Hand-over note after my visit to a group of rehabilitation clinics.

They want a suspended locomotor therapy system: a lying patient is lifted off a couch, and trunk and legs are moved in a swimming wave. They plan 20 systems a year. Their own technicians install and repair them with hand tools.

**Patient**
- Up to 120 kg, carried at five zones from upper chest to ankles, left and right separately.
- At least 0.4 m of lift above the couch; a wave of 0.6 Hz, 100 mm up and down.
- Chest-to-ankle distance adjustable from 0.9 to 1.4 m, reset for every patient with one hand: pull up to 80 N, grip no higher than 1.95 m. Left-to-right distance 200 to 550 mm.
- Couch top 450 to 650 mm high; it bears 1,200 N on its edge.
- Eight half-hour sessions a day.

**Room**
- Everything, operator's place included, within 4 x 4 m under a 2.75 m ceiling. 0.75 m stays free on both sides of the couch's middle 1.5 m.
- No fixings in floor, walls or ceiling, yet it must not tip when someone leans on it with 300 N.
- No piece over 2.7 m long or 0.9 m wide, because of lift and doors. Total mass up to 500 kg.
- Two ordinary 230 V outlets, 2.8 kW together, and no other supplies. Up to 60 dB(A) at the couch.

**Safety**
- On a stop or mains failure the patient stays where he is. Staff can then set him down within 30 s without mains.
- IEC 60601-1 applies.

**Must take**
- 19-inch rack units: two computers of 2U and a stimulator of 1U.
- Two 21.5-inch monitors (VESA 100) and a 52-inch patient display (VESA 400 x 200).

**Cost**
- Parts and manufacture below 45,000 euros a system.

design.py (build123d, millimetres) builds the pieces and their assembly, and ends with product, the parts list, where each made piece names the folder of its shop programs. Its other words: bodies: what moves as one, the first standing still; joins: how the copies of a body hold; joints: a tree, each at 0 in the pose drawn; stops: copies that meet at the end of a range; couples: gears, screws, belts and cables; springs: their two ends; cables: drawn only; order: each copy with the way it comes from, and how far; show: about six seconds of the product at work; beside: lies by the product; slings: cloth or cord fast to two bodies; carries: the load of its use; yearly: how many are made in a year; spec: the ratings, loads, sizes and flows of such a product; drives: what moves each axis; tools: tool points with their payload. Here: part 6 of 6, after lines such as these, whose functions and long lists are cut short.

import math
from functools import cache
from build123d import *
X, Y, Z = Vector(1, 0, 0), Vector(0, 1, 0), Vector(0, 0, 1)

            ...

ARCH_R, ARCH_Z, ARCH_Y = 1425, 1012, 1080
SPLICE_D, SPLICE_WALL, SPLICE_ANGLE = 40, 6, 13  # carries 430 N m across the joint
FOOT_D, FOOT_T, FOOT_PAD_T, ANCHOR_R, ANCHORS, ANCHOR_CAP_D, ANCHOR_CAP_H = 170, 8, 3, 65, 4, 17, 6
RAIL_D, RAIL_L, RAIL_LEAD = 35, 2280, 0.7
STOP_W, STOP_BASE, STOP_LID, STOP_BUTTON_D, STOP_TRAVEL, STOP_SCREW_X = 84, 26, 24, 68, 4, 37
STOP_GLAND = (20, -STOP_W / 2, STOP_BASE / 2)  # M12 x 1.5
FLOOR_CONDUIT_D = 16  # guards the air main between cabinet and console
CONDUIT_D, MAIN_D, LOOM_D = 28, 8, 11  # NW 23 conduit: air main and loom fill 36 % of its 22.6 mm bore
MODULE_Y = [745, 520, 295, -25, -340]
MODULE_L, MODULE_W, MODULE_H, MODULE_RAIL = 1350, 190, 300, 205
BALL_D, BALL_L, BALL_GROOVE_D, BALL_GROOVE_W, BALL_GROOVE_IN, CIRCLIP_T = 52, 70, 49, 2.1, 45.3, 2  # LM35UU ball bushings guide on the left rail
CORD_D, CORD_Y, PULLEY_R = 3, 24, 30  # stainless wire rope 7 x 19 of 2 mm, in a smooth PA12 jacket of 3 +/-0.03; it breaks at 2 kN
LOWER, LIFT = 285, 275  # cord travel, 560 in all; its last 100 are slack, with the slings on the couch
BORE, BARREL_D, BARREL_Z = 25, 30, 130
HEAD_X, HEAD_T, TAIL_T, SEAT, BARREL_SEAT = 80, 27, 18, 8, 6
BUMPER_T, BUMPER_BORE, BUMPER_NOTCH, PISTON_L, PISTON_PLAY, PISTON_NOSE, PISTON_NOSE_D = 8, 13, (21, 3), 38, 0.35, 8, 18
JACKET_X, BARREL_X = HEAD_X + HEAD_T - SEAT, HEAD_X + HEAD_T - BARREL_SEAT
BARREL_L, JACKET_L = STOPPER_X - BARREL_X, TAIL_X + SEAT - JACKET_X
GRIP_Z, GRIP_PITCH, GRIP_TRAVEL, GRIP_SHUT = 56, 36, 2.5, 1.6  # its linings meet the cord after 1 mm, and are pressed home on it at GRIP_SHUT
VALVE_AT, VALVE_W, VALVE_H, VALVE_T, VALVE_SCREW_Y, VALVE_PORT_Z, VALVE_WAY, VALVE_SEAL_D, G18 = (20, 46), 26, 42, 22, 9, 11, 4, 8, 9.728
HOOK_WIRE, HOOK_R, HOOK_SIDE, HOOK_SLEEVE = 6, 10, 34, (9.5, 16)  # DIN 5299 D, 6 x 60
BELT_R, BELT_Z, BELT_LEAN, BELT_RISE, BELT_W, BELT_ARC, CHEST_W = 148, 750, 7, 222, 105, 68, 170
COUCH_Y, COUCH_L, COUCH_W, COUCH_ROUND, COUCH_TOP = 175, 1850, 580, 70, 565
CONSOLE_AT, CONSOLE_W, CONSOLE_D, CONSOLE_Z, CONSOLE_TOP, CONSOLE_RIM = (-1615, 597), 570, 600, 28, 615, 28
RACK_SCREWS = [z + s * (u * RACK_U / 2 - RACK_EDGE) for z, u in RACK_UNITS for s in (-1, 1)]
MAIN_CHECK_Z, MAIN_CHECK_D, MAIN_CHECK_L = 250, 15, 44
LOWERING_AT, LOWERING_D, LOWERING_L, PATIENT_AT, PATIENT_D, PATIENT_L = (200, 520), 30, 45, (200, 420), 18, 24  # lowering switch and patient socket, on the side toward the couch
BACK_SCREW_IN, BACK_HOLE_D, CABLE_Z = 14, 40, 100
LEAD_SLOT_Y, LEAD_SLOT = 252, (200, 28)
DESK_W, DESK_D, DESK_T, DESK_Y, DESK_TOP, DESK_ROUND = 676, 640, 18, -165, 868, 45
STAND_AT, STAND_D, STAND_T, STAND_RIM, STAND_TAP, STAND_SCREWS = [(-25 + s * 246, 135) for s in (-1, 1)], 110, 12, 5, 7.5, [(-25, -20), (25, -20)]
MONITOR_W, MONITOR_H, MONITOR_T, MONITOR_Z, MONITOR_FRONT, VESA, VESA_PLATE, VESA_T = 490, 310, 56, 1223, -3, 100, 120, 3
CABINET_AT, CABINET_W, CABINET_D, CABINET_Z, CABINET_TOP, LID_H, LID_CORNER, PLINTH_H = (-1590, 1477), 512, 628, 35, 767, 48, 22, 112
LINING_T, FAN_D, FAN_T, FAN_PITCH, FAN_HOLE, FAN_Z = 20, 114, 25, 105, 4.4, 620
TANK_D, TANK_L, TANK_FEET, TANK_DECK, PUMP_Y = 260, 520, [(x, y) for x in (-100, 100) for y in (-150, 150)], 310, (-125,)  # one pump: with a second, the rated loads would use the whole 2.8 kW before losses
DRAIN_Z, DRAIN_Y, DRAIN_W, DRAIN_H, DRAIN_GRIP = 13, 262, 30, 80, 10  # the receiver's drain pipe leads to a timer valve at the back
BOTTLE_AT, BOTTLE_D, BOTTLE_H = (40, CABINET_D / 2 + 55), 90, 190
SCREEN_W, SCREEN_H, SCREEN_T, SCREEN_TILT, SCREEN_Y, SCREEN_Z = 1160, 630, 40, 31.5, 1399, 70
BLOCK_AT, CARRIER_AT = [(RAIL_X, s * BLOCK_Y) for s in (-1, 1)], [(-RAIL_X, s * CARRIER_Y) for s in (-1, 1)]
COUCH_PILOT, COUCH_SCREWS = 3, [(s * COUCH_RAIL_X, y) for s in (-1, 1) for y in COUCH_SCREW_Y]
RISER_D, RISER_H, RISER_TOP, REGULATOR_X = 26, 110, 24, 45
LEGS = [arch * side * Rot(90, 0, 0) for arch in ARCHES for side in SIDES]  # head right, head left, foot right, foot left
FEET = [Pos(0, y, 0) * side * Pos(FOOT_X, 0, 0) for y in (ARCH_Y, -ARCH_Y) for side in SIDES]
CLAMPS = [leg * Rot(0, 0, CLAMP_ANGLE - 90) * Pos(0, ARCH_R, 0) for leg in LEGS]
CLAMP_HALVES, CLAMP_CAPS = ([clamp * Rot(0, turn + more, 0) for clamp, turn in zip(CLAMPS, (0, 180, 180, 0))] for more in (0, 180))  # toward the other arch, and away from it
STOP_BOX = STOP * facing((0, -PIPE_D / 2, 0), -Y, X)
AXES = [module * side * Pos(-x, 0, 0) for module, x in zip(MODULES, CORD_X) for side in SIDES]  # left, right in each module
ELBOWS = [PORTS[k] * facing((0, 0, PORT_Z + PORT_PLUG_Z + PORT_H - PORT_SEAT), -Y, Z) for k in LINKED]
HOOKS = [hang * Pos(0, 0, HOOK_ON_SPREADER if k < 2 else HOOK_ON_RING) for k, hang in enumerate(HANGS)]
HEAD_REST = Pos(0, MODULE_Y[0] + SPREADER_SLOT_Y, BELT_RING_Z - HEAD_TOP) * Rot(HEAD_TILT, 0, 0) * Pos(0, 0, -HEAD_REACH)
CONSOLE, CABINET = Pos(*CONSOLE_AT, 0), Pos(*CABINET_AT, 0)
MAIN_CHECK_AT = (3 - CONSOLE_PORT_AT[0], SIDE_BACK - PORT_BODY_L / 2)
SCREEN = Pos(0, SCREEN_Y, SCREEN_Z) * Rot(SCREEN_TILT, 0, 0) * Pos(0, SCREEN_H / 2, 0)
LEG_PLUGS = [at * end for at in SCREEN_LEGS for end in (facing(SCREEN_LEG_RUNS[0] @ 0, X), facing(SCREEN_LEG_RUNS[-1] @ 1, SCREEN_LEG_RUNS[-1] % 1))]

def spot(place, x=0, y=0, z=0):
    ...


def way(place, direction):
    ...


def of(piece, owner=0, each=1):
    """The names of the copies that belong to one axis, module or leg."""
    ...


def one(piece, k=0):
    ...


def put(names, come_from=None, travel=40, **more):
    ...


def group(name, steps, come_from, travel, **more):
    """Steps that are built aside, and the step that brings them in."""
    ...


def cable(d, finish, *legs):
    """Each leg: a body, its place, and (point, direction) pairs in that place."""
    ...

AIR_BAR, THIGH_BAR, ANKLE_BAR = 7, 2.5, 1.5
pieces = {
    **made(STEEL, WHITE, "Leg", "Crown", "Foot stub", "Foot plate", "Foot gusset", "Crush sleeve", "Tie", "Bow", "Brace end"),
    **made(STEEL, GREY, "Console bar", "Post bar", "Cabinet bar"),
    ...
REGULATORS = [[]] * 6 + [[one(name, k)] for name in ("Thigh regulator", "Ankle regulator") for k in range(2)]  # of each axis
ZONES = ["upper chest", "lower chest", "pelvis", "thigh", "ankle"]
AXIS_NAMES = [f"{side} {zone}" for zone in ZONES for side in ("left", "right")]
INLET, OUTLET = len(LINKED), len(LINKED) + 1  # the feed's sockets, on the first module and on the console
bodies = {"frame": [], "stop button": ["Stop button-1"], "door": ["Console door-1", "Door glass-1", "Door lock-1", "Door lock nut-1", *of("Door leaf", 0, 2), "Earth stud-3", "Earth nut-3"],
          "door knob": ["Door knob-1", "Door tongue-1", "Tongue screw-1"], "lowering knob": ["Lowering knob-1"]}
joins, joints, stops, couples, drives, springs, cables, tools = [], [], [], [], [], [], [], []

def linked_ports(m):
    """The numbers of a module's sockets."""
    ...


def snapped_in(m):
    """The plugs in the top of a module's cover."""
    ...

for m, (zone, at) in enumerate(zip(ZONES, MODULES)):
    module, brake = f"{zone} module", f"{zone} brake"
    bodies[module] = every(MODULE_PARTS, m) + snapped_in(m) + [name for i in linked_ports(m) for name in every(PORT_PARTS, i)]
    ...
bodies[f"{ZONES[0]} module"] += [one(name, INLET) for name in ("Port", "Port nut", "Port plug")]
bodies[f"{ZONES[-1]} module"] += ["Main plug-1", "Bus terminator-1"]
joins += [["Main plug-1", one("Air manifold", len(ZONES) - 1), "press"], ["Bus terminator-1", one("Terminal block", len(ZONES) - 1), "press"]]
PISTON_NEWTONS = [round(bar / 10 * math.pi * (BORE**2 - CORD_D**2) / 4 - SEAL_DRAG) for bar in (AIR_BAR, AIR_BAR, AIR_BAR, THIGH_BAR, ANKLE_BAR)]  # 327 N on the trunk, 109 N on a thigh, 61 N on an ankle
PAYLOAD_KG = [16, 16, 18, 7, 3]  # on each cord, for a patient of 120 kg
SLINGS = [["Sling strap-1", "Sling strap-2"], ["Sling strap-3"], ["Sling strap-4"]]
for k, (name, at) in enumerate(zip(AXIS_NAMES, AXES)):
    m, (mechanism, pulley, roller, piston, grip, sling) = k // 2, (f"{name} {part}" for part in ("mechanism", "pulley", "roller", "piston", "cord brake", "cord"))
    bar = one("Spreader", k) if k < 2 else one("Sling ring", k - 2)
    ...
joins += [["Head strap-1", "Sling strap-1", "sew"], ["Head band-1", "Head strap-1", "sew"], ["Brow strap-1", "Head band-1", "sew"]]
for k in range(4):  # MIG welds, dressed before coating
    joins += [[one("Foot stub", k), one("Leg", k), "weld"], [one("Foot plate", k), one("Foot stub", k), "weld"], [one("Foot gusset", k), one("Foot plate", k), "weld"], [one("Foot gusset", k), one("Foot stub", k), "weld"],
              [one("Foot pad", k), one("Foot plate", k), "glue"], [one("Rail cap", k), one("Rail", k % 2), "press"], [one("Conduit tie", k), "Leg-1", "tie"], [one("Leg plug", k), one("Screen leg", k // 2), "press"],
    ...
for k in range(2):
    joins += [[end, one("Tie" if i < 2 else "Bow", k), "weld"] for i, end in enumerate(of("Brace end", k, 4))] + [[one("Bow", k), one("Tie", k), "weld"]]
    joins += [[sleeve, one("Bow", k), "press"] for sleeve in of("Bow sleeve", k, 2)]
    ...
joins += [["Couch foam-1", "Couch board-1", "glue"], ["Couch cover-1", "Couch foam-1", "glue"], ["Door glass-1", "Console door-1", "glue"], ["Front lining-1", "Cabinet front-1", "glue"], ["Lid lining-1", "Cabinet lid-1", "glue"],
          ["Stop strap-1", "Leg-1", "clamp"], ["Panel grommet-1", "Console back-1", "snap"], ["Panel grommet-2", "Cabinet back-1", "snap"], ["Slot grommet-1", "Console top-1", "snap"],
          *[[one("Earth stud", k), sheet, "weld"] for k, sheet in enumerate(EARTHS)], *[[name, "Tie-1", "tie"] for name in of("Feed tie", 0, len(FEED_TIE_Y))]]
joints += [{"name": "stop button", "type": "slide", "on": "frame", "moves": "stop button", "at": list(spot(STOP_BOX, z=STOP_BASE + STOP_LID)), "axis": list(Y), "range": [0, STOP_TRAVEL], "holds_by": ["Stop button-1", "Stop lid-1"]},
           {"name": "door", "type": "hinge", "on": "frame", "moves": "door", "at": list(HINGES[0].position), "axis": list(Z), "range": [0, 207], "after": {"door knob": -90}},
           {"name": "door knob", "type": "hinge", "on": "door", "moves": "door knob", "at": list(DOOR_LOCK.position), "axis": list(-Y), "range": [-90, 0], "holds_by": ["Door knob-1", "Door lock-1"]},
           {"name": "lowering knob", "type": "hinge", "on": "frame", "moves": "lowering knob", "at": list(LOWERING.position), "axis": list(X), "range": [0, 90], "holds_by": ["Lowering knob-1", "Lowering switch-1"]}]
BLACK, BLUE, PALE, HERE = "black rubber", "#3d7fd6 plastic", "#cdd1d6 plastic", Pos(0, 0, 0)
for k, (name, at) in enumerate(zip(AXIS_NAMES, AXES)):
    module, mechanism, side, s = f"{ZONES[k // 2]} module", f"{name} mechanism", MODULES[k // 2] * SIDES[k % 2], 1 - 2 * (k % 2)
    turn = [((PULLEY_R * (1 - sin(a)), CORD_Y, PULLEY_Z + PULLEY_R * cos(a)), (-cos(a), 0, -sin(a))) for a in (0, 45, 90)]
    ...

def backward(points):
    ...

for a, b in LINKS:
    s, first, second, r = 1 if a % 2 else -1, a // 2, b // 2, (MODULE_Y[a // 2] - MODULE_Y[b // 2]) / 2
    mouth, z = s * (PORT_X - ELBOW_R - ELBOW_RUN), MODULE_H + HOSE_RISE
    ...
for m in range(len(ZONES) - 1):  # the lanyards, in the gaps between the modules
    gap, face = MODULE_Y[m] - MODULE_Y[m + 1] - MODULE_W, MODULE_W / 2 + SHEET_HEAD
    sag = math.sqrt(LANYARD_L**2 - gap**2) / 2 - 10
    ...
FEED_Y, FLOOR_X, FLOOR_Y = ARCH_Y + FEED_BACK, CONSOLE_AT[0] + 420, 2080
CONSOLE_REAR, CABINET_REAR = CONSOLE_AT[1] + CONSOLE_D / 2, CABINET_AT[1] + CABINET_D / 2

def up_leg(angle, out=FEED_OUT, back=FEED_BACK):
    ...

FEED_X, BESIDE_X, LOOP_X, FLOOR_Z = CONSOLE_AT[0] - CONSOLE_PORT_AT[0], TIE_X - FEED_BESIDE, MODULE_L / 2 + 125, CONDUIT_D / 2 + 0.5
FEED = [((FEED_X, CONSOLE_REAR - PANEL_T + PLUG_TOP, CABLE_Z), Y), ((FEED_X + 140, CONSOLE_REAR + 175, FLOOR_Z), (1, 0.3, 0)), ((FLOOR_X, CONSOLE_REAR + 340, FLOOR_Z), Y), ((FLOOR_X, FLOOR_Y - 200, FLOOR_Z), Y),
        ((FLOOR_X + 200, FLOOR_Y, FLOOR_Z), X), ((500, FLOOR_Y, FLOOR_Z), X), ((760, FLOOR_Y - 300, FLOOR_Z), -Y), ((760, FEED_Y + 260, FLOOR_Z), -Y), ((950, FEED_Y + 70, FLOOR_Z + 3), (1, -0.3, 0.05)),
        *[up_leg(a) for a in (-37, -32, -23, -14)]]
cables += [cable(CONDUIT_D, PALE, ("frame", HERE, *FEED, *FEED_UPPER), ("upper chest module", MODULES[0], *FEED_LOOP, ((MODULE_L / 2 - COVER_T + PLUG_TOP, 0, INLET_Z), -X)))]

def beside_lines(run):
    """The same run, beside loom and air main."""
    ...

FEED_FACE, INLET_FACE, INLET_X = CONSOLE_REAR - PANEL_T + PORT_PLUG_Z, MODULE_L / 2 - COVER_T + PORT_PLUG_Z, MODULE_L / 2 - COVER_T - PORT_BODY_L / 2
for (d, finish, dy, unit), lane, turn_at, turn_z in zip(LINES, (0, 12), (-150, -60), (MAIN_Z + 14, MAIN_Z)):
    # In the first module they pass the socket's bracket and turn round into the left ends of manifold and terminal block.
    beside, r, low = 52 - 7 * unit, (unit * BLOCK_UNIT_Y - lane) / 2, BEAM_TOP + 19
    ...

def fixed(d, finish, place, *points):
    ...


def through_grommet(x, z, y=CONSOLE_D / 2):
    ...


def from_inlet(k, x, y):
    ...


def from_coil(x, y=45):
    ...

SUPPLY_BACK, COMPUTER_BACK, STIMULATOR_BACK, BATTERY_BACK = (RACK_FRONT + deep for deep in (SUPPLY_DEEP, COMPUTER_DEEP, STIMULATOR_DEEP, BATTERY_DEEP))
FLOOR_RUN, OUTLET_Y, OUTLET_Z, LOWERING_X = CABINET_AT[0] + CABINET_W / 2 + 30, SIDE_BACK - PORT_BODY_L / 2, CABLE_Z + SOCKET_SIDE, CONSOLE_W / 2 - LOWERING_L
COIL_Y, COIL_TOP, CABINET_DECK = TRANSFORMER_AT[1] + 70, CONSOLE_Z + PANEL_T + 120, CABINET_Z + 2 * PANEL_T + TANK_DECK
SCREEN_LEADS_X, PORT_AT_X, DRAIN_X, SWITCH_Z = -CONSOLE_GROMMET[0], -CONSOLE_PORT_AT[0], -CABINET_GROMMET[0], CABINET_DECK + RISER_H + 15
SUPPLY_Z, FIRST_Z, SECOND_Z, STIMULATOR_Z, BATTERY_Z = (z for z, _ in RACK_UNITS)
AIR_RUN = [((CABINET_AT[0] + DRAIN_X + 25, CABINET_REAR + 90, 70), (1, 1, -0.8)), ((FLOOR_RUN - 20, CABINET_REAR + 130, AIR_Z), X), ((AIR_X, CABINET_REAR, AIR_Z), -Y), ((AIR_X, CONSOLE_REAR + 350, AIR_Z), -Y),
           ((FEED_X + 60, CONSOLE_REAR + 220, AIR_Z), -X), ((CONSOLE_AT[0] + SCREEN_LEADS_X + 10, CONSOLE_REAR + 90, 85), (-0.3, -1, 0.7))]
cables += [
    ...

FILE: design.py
    # Lowering: supply to battery, battery to switch, and switch to the safety relay and the loom's lowering pair
    fixed(5, BLACK, CONSOLE, ((30, SUPPLY_BACK, SUPPLY_Z + 20), Y), ((30, SUPPLY_BACK + 30, (SUPPLY_Z + 20 + BATTERY_Z) / 2), Z), ((30, SUPPLY_BACK, BATTERY_Z), -Y), ((30, BATTERY_BACK, BATTERY_Z), -Y)),
    *[fixed(6, BLACK, CONSOLE, ((x, y, z), Y), ((x, 130, z), Y), ((x, LOWERING_AT[0] + dy, z + 70), Z), ((x, LOWERING_AT[0] + dy, LOWERING_AT[1] - 50), Z), ((LOWERING_X, LOWERING_AT[0] + dy, LOWERING_AT[1]), X))
      for x, y, z, dy in ((190, BATTERY_BACK, BATTERY_Z, -6), (200, SUPPLY_BACK, SUPPLY_Z, 6))],
    # Monitors and patient screen: a video lead and a mains lead each
    *[fixed(6, PALE, CONSOLE, *start, ((dx + dz, LEAD_SLOT_Y, CONSOLE_TOP - 30), Z), ((dx + dz, LEAD_SLOT_Y, CONSOLE_TOP + 25), Z), ((x + dz, y + 62, DESK_TOP - 40), Z),
            ((x + dz, y + 60, DESK_TOP + 20), Z), ((x + dz, y + 35, DESK_TOP + 100), Z), ((x + dz, y + 72, MONITOR_Z - 130), Z), ((x + dz, y + MONITOR_FRONT + MONITOR_T, MONITOR_Z - 75), -Y))
      for dx, (x, y) in zip((-40, 40), [(x + 28, y) for x, y in STAND_AT])
      for dz, start in ((4, [((dx, COMPUTER_BACK, SECOND_Z + 20), Y)]), (-4, [from_coil(dx / 8), ((dx / 2, 200, 300), Z)]))],
    *[cable(7, PALE, ("frame", CONSOLE, *start, *through_grommet(SCREEN_LEADS_X + dx, CABLE_Z - 6), ((200, CONSOLE_D / 2 + 110 - dx, 4), X)),
            ("frame", HERE, ((FLOOR_X + 24 + dx, CONSOLE_REAR + 330, 4), Y), ((FLOOR_X + 24 + dx, FLOOR_Y - 220, 4), Y), ((FLOOR_X + 220, FLOOR_Y - 24 - dx, 4), X), ((-120, FLOOR_Y - 24 - dx, 4), X),
             ((-3 * dx, FLOOR_Y - 200, 20), (0, -1, 0.5))), ("frame", SCREEN, ((-3 * dx, 100, -SCREEN_T), Z)))
      for dx, start in ((4, [((100, COMPUTER_BACK, SECOND_Z), Y), ((100, 215, 400), -Z), ((100, 215, 200), -Z)]), (-4, [((25, COIL_Y, 80), Y)]))],
    # Stop button: down the conduit to the console's socket, and from there to the safety relay
    cable(5, PALE, ("frame", STOP_BOX, ((STOP_GLAND[0], 20 - STOP_W / 2, STOP_GLAND[2]), -Y), (Vector(STOP_GLAND) - Y * 26, -Y)),
          ("frame", HERE, ((ARCH_R + 36, ARCH_Y, ARCH_Z - 130), (0, 1, -1)), (up_leg(-8, 28, 38)[0], -Z), *backward([((FEED_X + 8, FEED_FACE, CABLE_Z + 1.5), Y), *beside_lines(FEED)]))),
    fixed(5, BLACK, CONSOLE, ((PORT_AT_X + 11, OUTLET_Y, OUTLET_Z), Z), ((PORT_AT_X + 15, OUTLET_Y - 50, SUPPLY_Z), -Y), ((PORT_AT_X + 15, SUPPLY_BACK, SUPPLY_Z), -Y)),
    # Cabinet: inlet to fan, drain valve and pressure switch, switch to pump, hose from pump to receiver, drains to the bottle, and the air main in its conduit to the console's socket
    cable(5, BLACK, from_inlet(1, -5, 10), ("frame", CABINET, ((-140, 270, 400), Z), ((-60, CABINET_D / 2 - 14, FAN_Z - 40), X))),
    cable(7, BLACK, from_inlet(1, 5, 10), ("frame", CABINET, ((-205, 100, 250), (0, -1, 1)), ((-190, 0, SWITCH_Z - 70), Z), ((-REGULATOR_X - 24, 0, SWITCH_Z), X))),
    *[fixed(7, BLACK, CABINET, ((-REGULATOR_X, s * 28, SWITCH_Z), s * Y), ((-REGULATOR_X, y - s * 47, SWITCH_Z), s * Y)) for s, y in zip((-1, 1), PUMP_Y)],
    *[fixed(8, BLUE, CABINET, ((-125, y, CABINET_DECK + 205), -X), ((-175, y, CABINET_DECK + 120), -Z), ((-185, y / 2, CABINET_DECK - 100), -Z), ((-TANK_D / 2 - 14, y / 2, CABINET_DECK - 155), X)) for y in PUMP_Y],
    cable(5, BLACK, from_inlet(1, 0, 10), ("frame", CABINET, ((-140, 250, 75), X), ((-60, DRAIN_Y + DRAIN_W / 2, 85), X), ((-DRAIN_W / 2, DRAIN_Y + DRAIN_W / 2, 85), X))),
    *[fixed(d, "clear", CABINET, *start, *through_grommet(DRAIN_X + dx, CABLE_Z - 7, CABINET_D / 2), ((DRAIN_X - 10, BOTTLE_AT[1] + dx, BOTTLE_H - 20), Z),
            ((BOTTLE_AT[0] + 42, BOTTLE_AT[1] + dx, BOTTLE_H + 50), -X), ((BOTTLE_AT[0], BOTTLE_AT[1] + dx, BOTTLE_H), -Z), ((BOTTLE_AT[0], BOTTLE_AT[1] + dx, BOTTLE_H - 30), -Z))
      for d, dx, start in ((6, -5, [((DRAIN_W, DRAIN_Y + DRAIN_W / 2, CABINET_DECK - TANK_DECK + DRAIN_Z), X), ((DRAIN_X - 40, DRAIN_Y - 25, 70), (1, -0.3, 0.5))]),
                           (4, 5, [((REGULATOR_X, 0, CABINET_DECK + RISER_H - 90), -Z), ((REGULATOR_X + 15, 0, CABINET_DECK + 5), X), ((125, 0, CABINET_DECK + 5), X), ((160, 30, CABINET_DECK - 60), -Z), ((160, 170, 120), (0, 1, -0.6))]))],
    cable(MAIN_D, BLUE, ("frame", CABINET, ((REGULATOR_X + 40, 0, CABINET_DECK + RISER_H), X), ((175, 20, CABINET_DECK + 20), -Z), ((175, 170, 135), (0, 1, -0.6)), *through_grommet(DRAIN_X, CABLE_Z + 6, CABINET_D / 2)),
          ("frame", HERE, *AIR_RUN),
          ("frame", CONSOLE, *backward(through_grommet(SCREEN_LEADS_X, CABLE_Z + 6)), ((SCREEN_LEADS_X + 10, 235, 180), Z), ((SCREEN_LEADS_X + 10, 245, MAIN_CHECK_Z + 40), Z),
           ((SCREEN_LEADS_X + 46, 266, MAIN_CHECK_Z + 80), (1, 0.6, 0)), ((*MAIN_CHECK_AT, MAIN_CHECK_Z + 40), -Z), ((*MAIN_CHECK_AT, OUTLET_Z), -Z))),
    fixed(FLOOR_CONDUIT_D, PALE, HERE, *AIR_RUN)]

# Order of assembly; hub, hanger, slider, motor, pinch, brace and cord brake screws and the brake shoes go in with thread locker.
# The cord brake's screws catch before its spring is loaded, and draw it in. The clamps' bolts are run up loosely, and are tightened once both rails are in both arches.


def mechanism_steps(k):
    at, name = AXES[k], AXIS_NAMES[k]
    tail, out = way(at, X), way(at, Y)
    bearings, linings = list(zip(of("Bearing outer", k, 2), of("Bearing inner", k, 2))), of("Cord brake lining", k, 2)
    brake = [put(one("Cord brake cylinder", k)),
             *group(f"{name} brake piston", [put(one("Cord brake piston", k)), put([one("Brake rod ring", k), one("Brake piston ring", k)], in_place="opened")], -tail, 40),
             *group(f"{name} brake shoe", [put(one("Cord brake shoe", k)), put(linings[1], tail, 10)], tail, 20)]
    return [put(one("Cylinder head", k)), put(of("Head ring", k, 2), tail), put([one("Cord seal", k), one("Valve seal", k)], -tail), put(one("Gland", k), -tail), put(one("Barrel", k), tail), put(of("Bumper", k, 2)[0], tail, BARREL_L),
            *group(f"{name} piston", [put(one("Piston", k)), put(one("Piston cup", k), in_place="opened"), put(one("Cord anchor", k), -tail)], tail, LIFT + 2 * PISTON_L),
            put(of("Bumper", k, 2)[1], tail), *group(f"{name} stopper", [put(one("Stopper", k)), put([one("Barrel ring", k), one("Stem ring", k)], in_place="opened")], tail, 40),
            put(of("Jacket", k, 2), tail, BARREL_L), put(of("Tie rod", k, 2), tail), put(one("Tail hanger", k), tail, 240), put(one("Hanger screw", k), out),
            *group(f"{name} tail", [put(one("Tail cap", k)), put(of("Tail ring", k, 2), -tail)], tail, 40), put(of("Rod washer", k, 2), tail), put(of("Rod nut", k, 2), tail),
            *group(f"{name} bracket", [put(one("Guide bracket", k)), put(one("Lock nut", k), -out, 10), put(of("Standoff", k, 4), -Z, 20), put(one("Fairlead", k), Z),
                                       put(one("Fairlead clip", k), -tail, 20)], -tail, 40),
            put(of("Bracket screw", k, 2), -tail, 20), put(one("Axis board", k), Z), put(of("Board screw", k, 4), Z, 20),
            put(one("Valve", k), -tail), put(of("Valve screw", k, 2), -tail), put([one("Check valve", k), one("Silencer", k)], out, 20), put(one("Pressure sensor", k), Z),
            put(one("Fork", k), -tail), put(of("Fork screw", k, 2), -tail, 80), put(bearings[0], out, 50),
            *group(f"{name} pulley", [put(one("Pulley", k)), put(one("Pulley lining", k), in_place="poured")], -tail, 80), put(bearings[1], out),  # the lining is vulcanised in
            put([one("Gearmotor", k), one("Motor shaft", k)], out, 50), put(of("Motor screw", k, 4), out, 60), put(one("Hub screw", k), -tail), put(one("Cord keeper", k), -out, 50),
            put(of("Roller block dowel", k, 2), -tail, 20), put(one("Roller block", k), -tail), put(of("Roller block screw", k, 2), -tail),
            put([one("Roller plunger", k), one("Pinch roller", k)], -tail), put(one("Plunger nut", k), -tail),
            put(linings[0], -tail), *group(f"{name} cord brake", brake, -tail, 40), put(one("Cord brake spring", k), -tail), put(one("Spring pot", k), -tail), put(of("Cord brake screw", k, 4), -tail, 50),
            put(one("Cord brake valve", k), out, 20), put([one("Branch fitting", k), *REGULATORS[k]], out)]


def module_steps(m):
    zone, axes = ZONES[m], (2 * m, 2 * m + 1)
    steps = [put(one("Crossbeam", m)), put(of("Beam grommet", m, 2), Z, 15)]
    for (_, y), k in zip(BLOCK_AT, axes):
        clips = of("Bushing circlip", k, 2)
        steps += group(f"slide block {k + 1}", [put(one("Slide block", k)), put(one("Floating bush", k), Y * math.copysign(1, y))], -Z, 40)
        steps += group(f"carrier {k + 1}", [put(one("Bushing carrier", k)), put(of("Carrier dowel", k, 2), Z, 15), put(one("Ball bushing", k), -Y, BALL_L), put(clips[0], -Y, 20), put(clips[1], Y, 20)], -Z, 40)
    lever = [put(one("Brake lever", m)), put(one("Brake pad", m), Z), put(one("Strap pin", m), Y, 50)]
    steps += group(f"{zone} brake", [put(one("Brake housing", m)), put(one("Brake spring", m), -Z, 70), *group(f"{zone} lever", lever, -Z, 40), put(one("Lever pin", m), Y)], -Z, 40)
    steps += [put(of("Block screw", m, 10), Z), put([one("Air manifold", m), one("Terminal block", m)], Z), put(of("Unit screw", m, 4), Z)] + [put(["Main plug-1", "Bus terminator-1"], X)] * (m == len(ZONES) - 1)
    for k in axes:
        steps += group(f"{AXIS_NAMES[k]} mechanism", mechanism_steps(k), -Z, 240) + [put(of("Slider", k, 2), Z), put(of("Slider screw", k, 2), Z)]
    for i in linked_ports(m):  # the lines inside are connected on the bench, before the cover goes on
        steps += group(f"socket {i + 1}", [put(one("Port bracket", i)), put(one("Port", i), -Z), put(one("Port nut", i), Z)], Z, 70) + [put(of("Port screw", i, 2), Z)]
    plugs = snapped_in(m)
    top = [put(one("Cover top", m)), *[step for k, s in enumerate((1, -1)) for step in (put(of("Cover angle", 2 * m + k, 2), -s * X), put(of("End screw", 2 * m + k, 4), s * X))],
           *([put(plugs[:-1], Z), put(plugs[-1], X)] if m else [put(plugs, Z), put(one("Port", INLET), -X), put(one("Port nut", INLET), X)])]
    screws = of("Side screw", m, 16)
    return steps + group(f"{zone} top", top, Z, 320) + [put(of("Top screw", m, 6), Z), put(one("Cover tray", m), -Z, 320), *[put(end, s * X, 200) for s, end in zip((1, -1), of("Cover end", m, 2))],
                                                         put([*screws[:8], one("Lock washer", axes[0])], Y), put([*screws[8:], one("Lock washer", axes[1])], -Y),
                                                         put(one("Lock lever", axes[0]), Y), put(one("Lock lever", axes[1]), -Y), put(one("Pull buckle", m), -Z), put(one("Pull strap", m), in_place="threaded"),
                                                         put(of("Strap eyelet", m, 2), X, 10)]


def hook_steps(k):
    """Cord eye and ring go in past the open gate."""
    at, gate = HOOKS[k], {one("Hook gate", k): list(way(HOOKS[k], Y) * 120)}
    up, out, bar = way(at, Z), way(at, X), one("Spreader", k) if k < 2 else one("Sling ring", k - 2)
    return [put([one("Snap hook", k), one("Hook gate", k)], -Z), put(bar, path=[list(up * (7.9 if k < 2 else 10)), list(out * 40)], aside=gate),
            put(one("Cord eye", k), path=[list(up * -6), list(out * 40)], aside=gate, turn={"at": list(spot(at, z=HOOK_R + HOOK_SIDE)), "axis": list(way(at, Y)), "angle": 90})]


def arch_steps(a):
    steps = [put(one("Crown", a))]
    for k in (2 * a, 2 * a + 1):
        along, halves = way(CLAMPS[k], X), ((one("Clamp half", k), CLAMP_HALVES[k]), (one("Clamp cap", k), CLAMP_CAPS[k]))
        leg = [put(one("Foot plate", k)), put(one("Foot stub", k), Z), put(one("Foot gusset", k), way(FEET[k], X)), put(one("Leg", k), Z), put(of("Crush sleeve", k, 2), Y, 60), put(one("Foot pad", k), -Z)]
        round_arch = {"at": list(LEGS[k].position), "axis": list(way(LEGS[k], Z)), "angle": -SPLICE_ANGLE / 2 - 1}
        steps += [put(one("Splice", k), along, 20, turn=round_arch), *group(f"leg {k + 1}", leg, along, 20, turn=round_arch), *[put(half, way(at, Z)) for half, at in halves],
                  put(of("Clamp bolt", k, 3), -Y, 90), put(of("Clamp nut", k, 3), Y)]
    return steps


order = group("head arch", arch_steps(0), Z, 40)
for k in range(2):
    ends = of("Brace end", k, 4)
    order += group(f"brace {k + 1}", [put(one("Tie", k)), put(one("Bow", k), -Z), put(ends[k::2], Y), put(ends[1 - k::2], -Y)], -Y, 40) + [put(of("Brace bolt", k, 4)[k::2], Y, 90)]
order += [put(of("Rail", 0, 2), -Y, 120)]  # a hoist carries the rails and braces until the foot arch is on
for m, zone in enumerate(ZONES):
    order += group(f"{zone} module", module_steps(m), -Y, MODULE_Y[m] + RAIL_L / 2 + MODULE_W)

order += group("foot arch", arch_steps(1), -Y, 120) + [put(of("Brace bolt", 0, 4)[1::2] + of("Brace bolt", 1, 4)[::2], -Y, 90), *[put(one("Pinch screw", k), way(at, X)) for k, at in enumerate(CLAMP_HALVES)],
                                                      put(of("Rail cap", 0, 2), Y), put(of("Rail cap", 1, 2), -Y), put(of("Anchor cap", 0, 4 * ANCHORS), Z, 15),
                                                      put(["Stop base-1", "Stop lid-1", "Stop button-1"], -Y), put("Stop gland-1", -Z), put("Stop strap-1", Y, 70), put(of("Stop screw", 0, 2), Y),
                                                      put(of("Conduit tie", 0, 4) + of("Feed tie", 0, 3), in_place="tied"), put(of("Bow sleeve", 0, 4), in_place="opened"),
                                                      *[step for i, at in enumerate(ELBOWS) for step in group(f"loop end {i + 1}", [put(one("Port plug", i)), put(one("Elbow", i), Z), put(one("Coupling", i), way(at, Y))], Z, 40)],
                                                      put(one("Port plug", INLET), X), *[step for k in range(len(HOOKS)) for step in hook_steps(k)],
                                                      put(of("Cord link", 0, 10), -Z), put(of("Sling buckle", 0, 8) + of("Cuff buckle", 0, 4), -Z),
                                                      put(of("Sling strap", 0, 4) + of("Cuff strap", 0, 4), in_place="threaded"), put(["Chest pad-1", *of("Belt pad", 0, 2), *of("Cuff", 0, 4)], Z, 20),
                                                      put("Head strap-1", in_place="threaded"), put("Head band-1", way(HEAD_REST, Z), 70), put("Brow strap-1", way(HEAD_REST, -Z), 70)]
order += group("couch", [put(of("Couch rail", 0, 2)), put("Couch end bar-1", Y), put("Couch end bar-2", -Y), put(of("Couch strut", 0, 4), -Z), put(of("Couch arc", 0, 2), -Z), put(of("Couch cross bar", 0, 2), -Z), put(of("Couch tie", 0, 2), -Z),
                         put(of("Couch stub", 0, 4), -Z), put(of("Couch foot", 0, 4), -Z), *group("couch pad", [put("Couch board-1"), put("Couch foam-1", Z), put("Couch cover-1", Z, 80)], Z, 40), put(of("Couch screw", 0, len(COUCH_SCREWS)), -Z, 60)], -Y, 2300)
# Shells, hinges and studs are welded and coated before anything else goes in; the door stands open while the rack is filled, and is listed after it
order += group("console", [
    put("Console base-1"), put([*of("Console bar", 0, 2), "Earth stud-1"], Z),
    *[step for k, side in enumerate(("Console left side-1", "Console right side-1")) for step in group(f"side {k + 1}", [put(side), put(one("Rack rail", k), X * (1 - 2 * k))], Z, 40)],
    *group("console top", [put("Console top-1"), put(of("Post bar", 0, 2), -Z)], Z, 40),
    put("Slot grommet-1", Z, 15), put(of("Fan", 0, 2), -Z), put(of("Fan screw", 0, 8), Z), put(of("Fan nut", 0, 8), -Z),
    put(["Lowering switch-1", "Lowering knob-1", "Patient socket-1"], X, 60), put(["Lowering switch nut-1", "Patient socket nut-1"], -X, 60),
    put(of("Console foot", 0, 4), -Z), put([*of("Console foot nut", 0, 4), "Earth nut-1"], path=[[0, 0, 30], [0, 700, 0]]), put("Transformer-1", path=[[0, 0, 60], [0, 400, 0]]), put(of("Transformer screw", 0, 4), -Z), put(of("Transformer nut", 0, 4), Z),
    *group("desk", [put("Desk-1"), put(of("Desk insert", 0, 4), -Z), put(of("Desk post", 0, 4), -Z),
                    *[step for k in range(2) for step in group(f"stand {k + 1}", [put(one("Stand base", k)), put(one("Stand arm", k), Z), put(one("VESA plate", k), -Y)], Z, 40)],
                    put(of("Stand washer", 0, 4), -Z), put(of("Stand screw", 0, 4), -Z)], Z, 40),
    *[put(of("Post screw", k, 2), path=[[0, 0, -60], [x, 0, 0], [0, 700, 0]]) for k, x in enumerate((60, -60))],
    *[put(name, -Y, 450) for name in ("Power supply-1", *of("Computer", 0, 2), "Stimulator-1", "Lowering battery-1")], put(of("Rack screw", 0, 2 * len(RACK_SCREWS)), -Y), put("Main check valve-1", Y),
    *group("door", [put("Console door-1"), put("Earth stud-3", Y), put(["Door glass-1", "Earth nut-3"], Y), put(["Door lock-1", "Door knob-1"], -Y), put("Door lock nut-1", Y)], -Y, 40),
    *[put([one("Hinge leaf", k), one("Door leaf", k)], X) for k in range(2)], put("Door tongue-1", path=[[0, 6, 0], [60, 0, 0], [0, 600, 0]]), put("Tongue screw-1", Y, 600),
    *group("console back", [put("Console back-1"), put("Earth stud-2", -Y), put(["Panel grommet-1", "Mains inlet-1"], Y), put(["Earth nut-2", one("Port", OUTLET)], -Y),
                            put([one("Port nut", OUTLET), *of("Inlet screw", 0, 2)], Y)], Y, 60), put([*of("Console screw", 0, 4), one("Port plug", OUTLET)], Y),
    *[put([one("Monitor", k), one("Monitor panel", k)], -Y) for k in range(2)], put(of("Monitor screw", 0, 8), Y), put(of("Keyboard", 0, 2) + of("Mouse", 0, 2), Z)], -X, 600)
order += group("cabinet", [
    put("Cabinet base-1"), put([*of("Cabinet bar", 0, 2), "Earth stud-4"], Z), put("Cabinet side-1", -X), put("Cabinet side-2", X), put(["Cabinet front-1", "Cabinet plinth-1"], -Y),
    put(of("Cabinet foot", 0, 4), -Z), put([*of("Cabinet foot nut", 0, 4), "Earth nut-4"], Z), put("Side lining-1", X), put("Side lining-2", -X), put("Front lining-1", Y),
    *group("compressor", [put("Air tank-1"), put("Filter regulator-1", X), put("Pressure switch-1", -X), put("Relief valve-1", Z), put("Drain valve-1", Y), put("Pump-1", Z), put(of("Pump nut", 0, 4), -Z, 15)], Z, 750),
    put(of("Tank screw", 0, 4), -Z), put(of("Tank nut", 0, 4), Z, 20),
    *group("cabinet lid", [put("Cabinet lid-1"), put("Earth stud-6", -Z, 60), put(["Lid lining-1", "Earth nut-6"], -Z, 60)], Z, 40),
    *group("cabinet back", [put("Cabinet back-1"), put("Earth stud-5", -Y), put(["Panel grommet-2", "Mains inlet-2"], Y), put(["Fan-3", "Earth nut-5"], -Y),
                            put(of("Fan screw", 2, 4) + of("Inlet screw", 1, 2), Y), put(of("Fan nut", 2, 4), -Y)], Y, 60),
    put(of("Cabinet screw", 0, 8), Y)], -X, 600) + [put([*of("Mains plug", 0, 2), "Drain bottle-1"], Z)]
order += group("screen", [put(["Screen-1", "Screen panel-1"]), put(of("Screen leg", 0, 2), way(SCREEN, -Z)), put(of("Screen screw", 0, 4), way(SCREEN, -Z)),
                          *[put(one("Leg plug", k), way(at, Z), 15) for k, at in enumerate(LEG_PLUGS)]], Y, 600)

WAVE_HZ, WAVE_MM, WAVE_MID, WAVE_LAG, WAVE_STEPS = 0.6, [35, 50, 70, 95, 115], -110, 45, 8
wave = [{f"{name} piston": round(WAVE_MID + WAVE_MM[k // 2] * sin(360 * step / WAVE_STEPS - WAVE_LAG * (k // 2))) for k, name in enumerate(AXIS_NAMES)} for step in range(2 * WAVE_STEPS + 1)]
show = [{"move": dict.fromkeys(wave[0], BELT_Z - COUCH_TOP), "seconds": 0.7}, {"move": wave[0], "seconds": 1.3},
        *[{"move": pose, "seconds": round(1 / WAVE_HZ / WAVE_STEPS, 2), "steady": True} for pose in wave[1:]], {"move": dict.fromkeys(wave[0], 0), "seconds": 0.7},
        {"move": {f"{name} cord brake": GRIP_SHUT for name in AXIS_NAMES}, "seconds": 0.2}]

product = {
    "name": "Suspended locomotor therapy system", "yearly": 20,
    "pieces": pieces, "bodies": bodies, "joins": joins, "joints": joints, "stops": stops, "couples": couples, "springs": springs, "drives": drives, "tools": tools,
    "slings": [[strap, f"{zone} sling", f"right {zone} cord"] for zone, straps in zip(ZONES, SLINGS) for strap in straps],
    "cables": cables, "order": order, "show": show,
    "beside": ["Couch board-1", "Console base-1", "Cabinet base-1", "Screen-1", "Drain bottle-1"],  # couch, console, cabinet, screen and bottle stand free on the floor
    "carries": [{"on": [one("Snap hook", k)], "newtons": round(9.81 * PAYLOAD_KG[k // 2])} for k in range(len(AXES))] + [{"on": ["Couch cover-1"], "newtons": 1200}],
    "spec": {"grams": 385000,
             "volts": 230, "watts": 2800, "mates": [["VESA plate-1", "VESA 100"]], "loads": [{"in": name, "bar": AIR_BAR} for name in ("Barrel-1", "Jacket-1", "Cord brake cylinder-1")],
             "flows": [{"of": "air", "bar": AIR_BAR, "in": list(spot(AXES[0], HEAD_X + 2, *VALVE_AT)), "out": list(spot(AXES[0], BARREL_X + 2 * BUMPER_T, CORD_Y, BARREL_Z + BORE / 4)), "bore": VALVE_WAY}],
             "work": [{"drive": "left pelvis piston", "by": "fluid", "out": "left pelvis cord", "travel": LIFT + LOWER, "newtons": round(9.81 * max(PAYLOAD_KG)), "rated": max(PISTON_NEWTONS)}]},
}
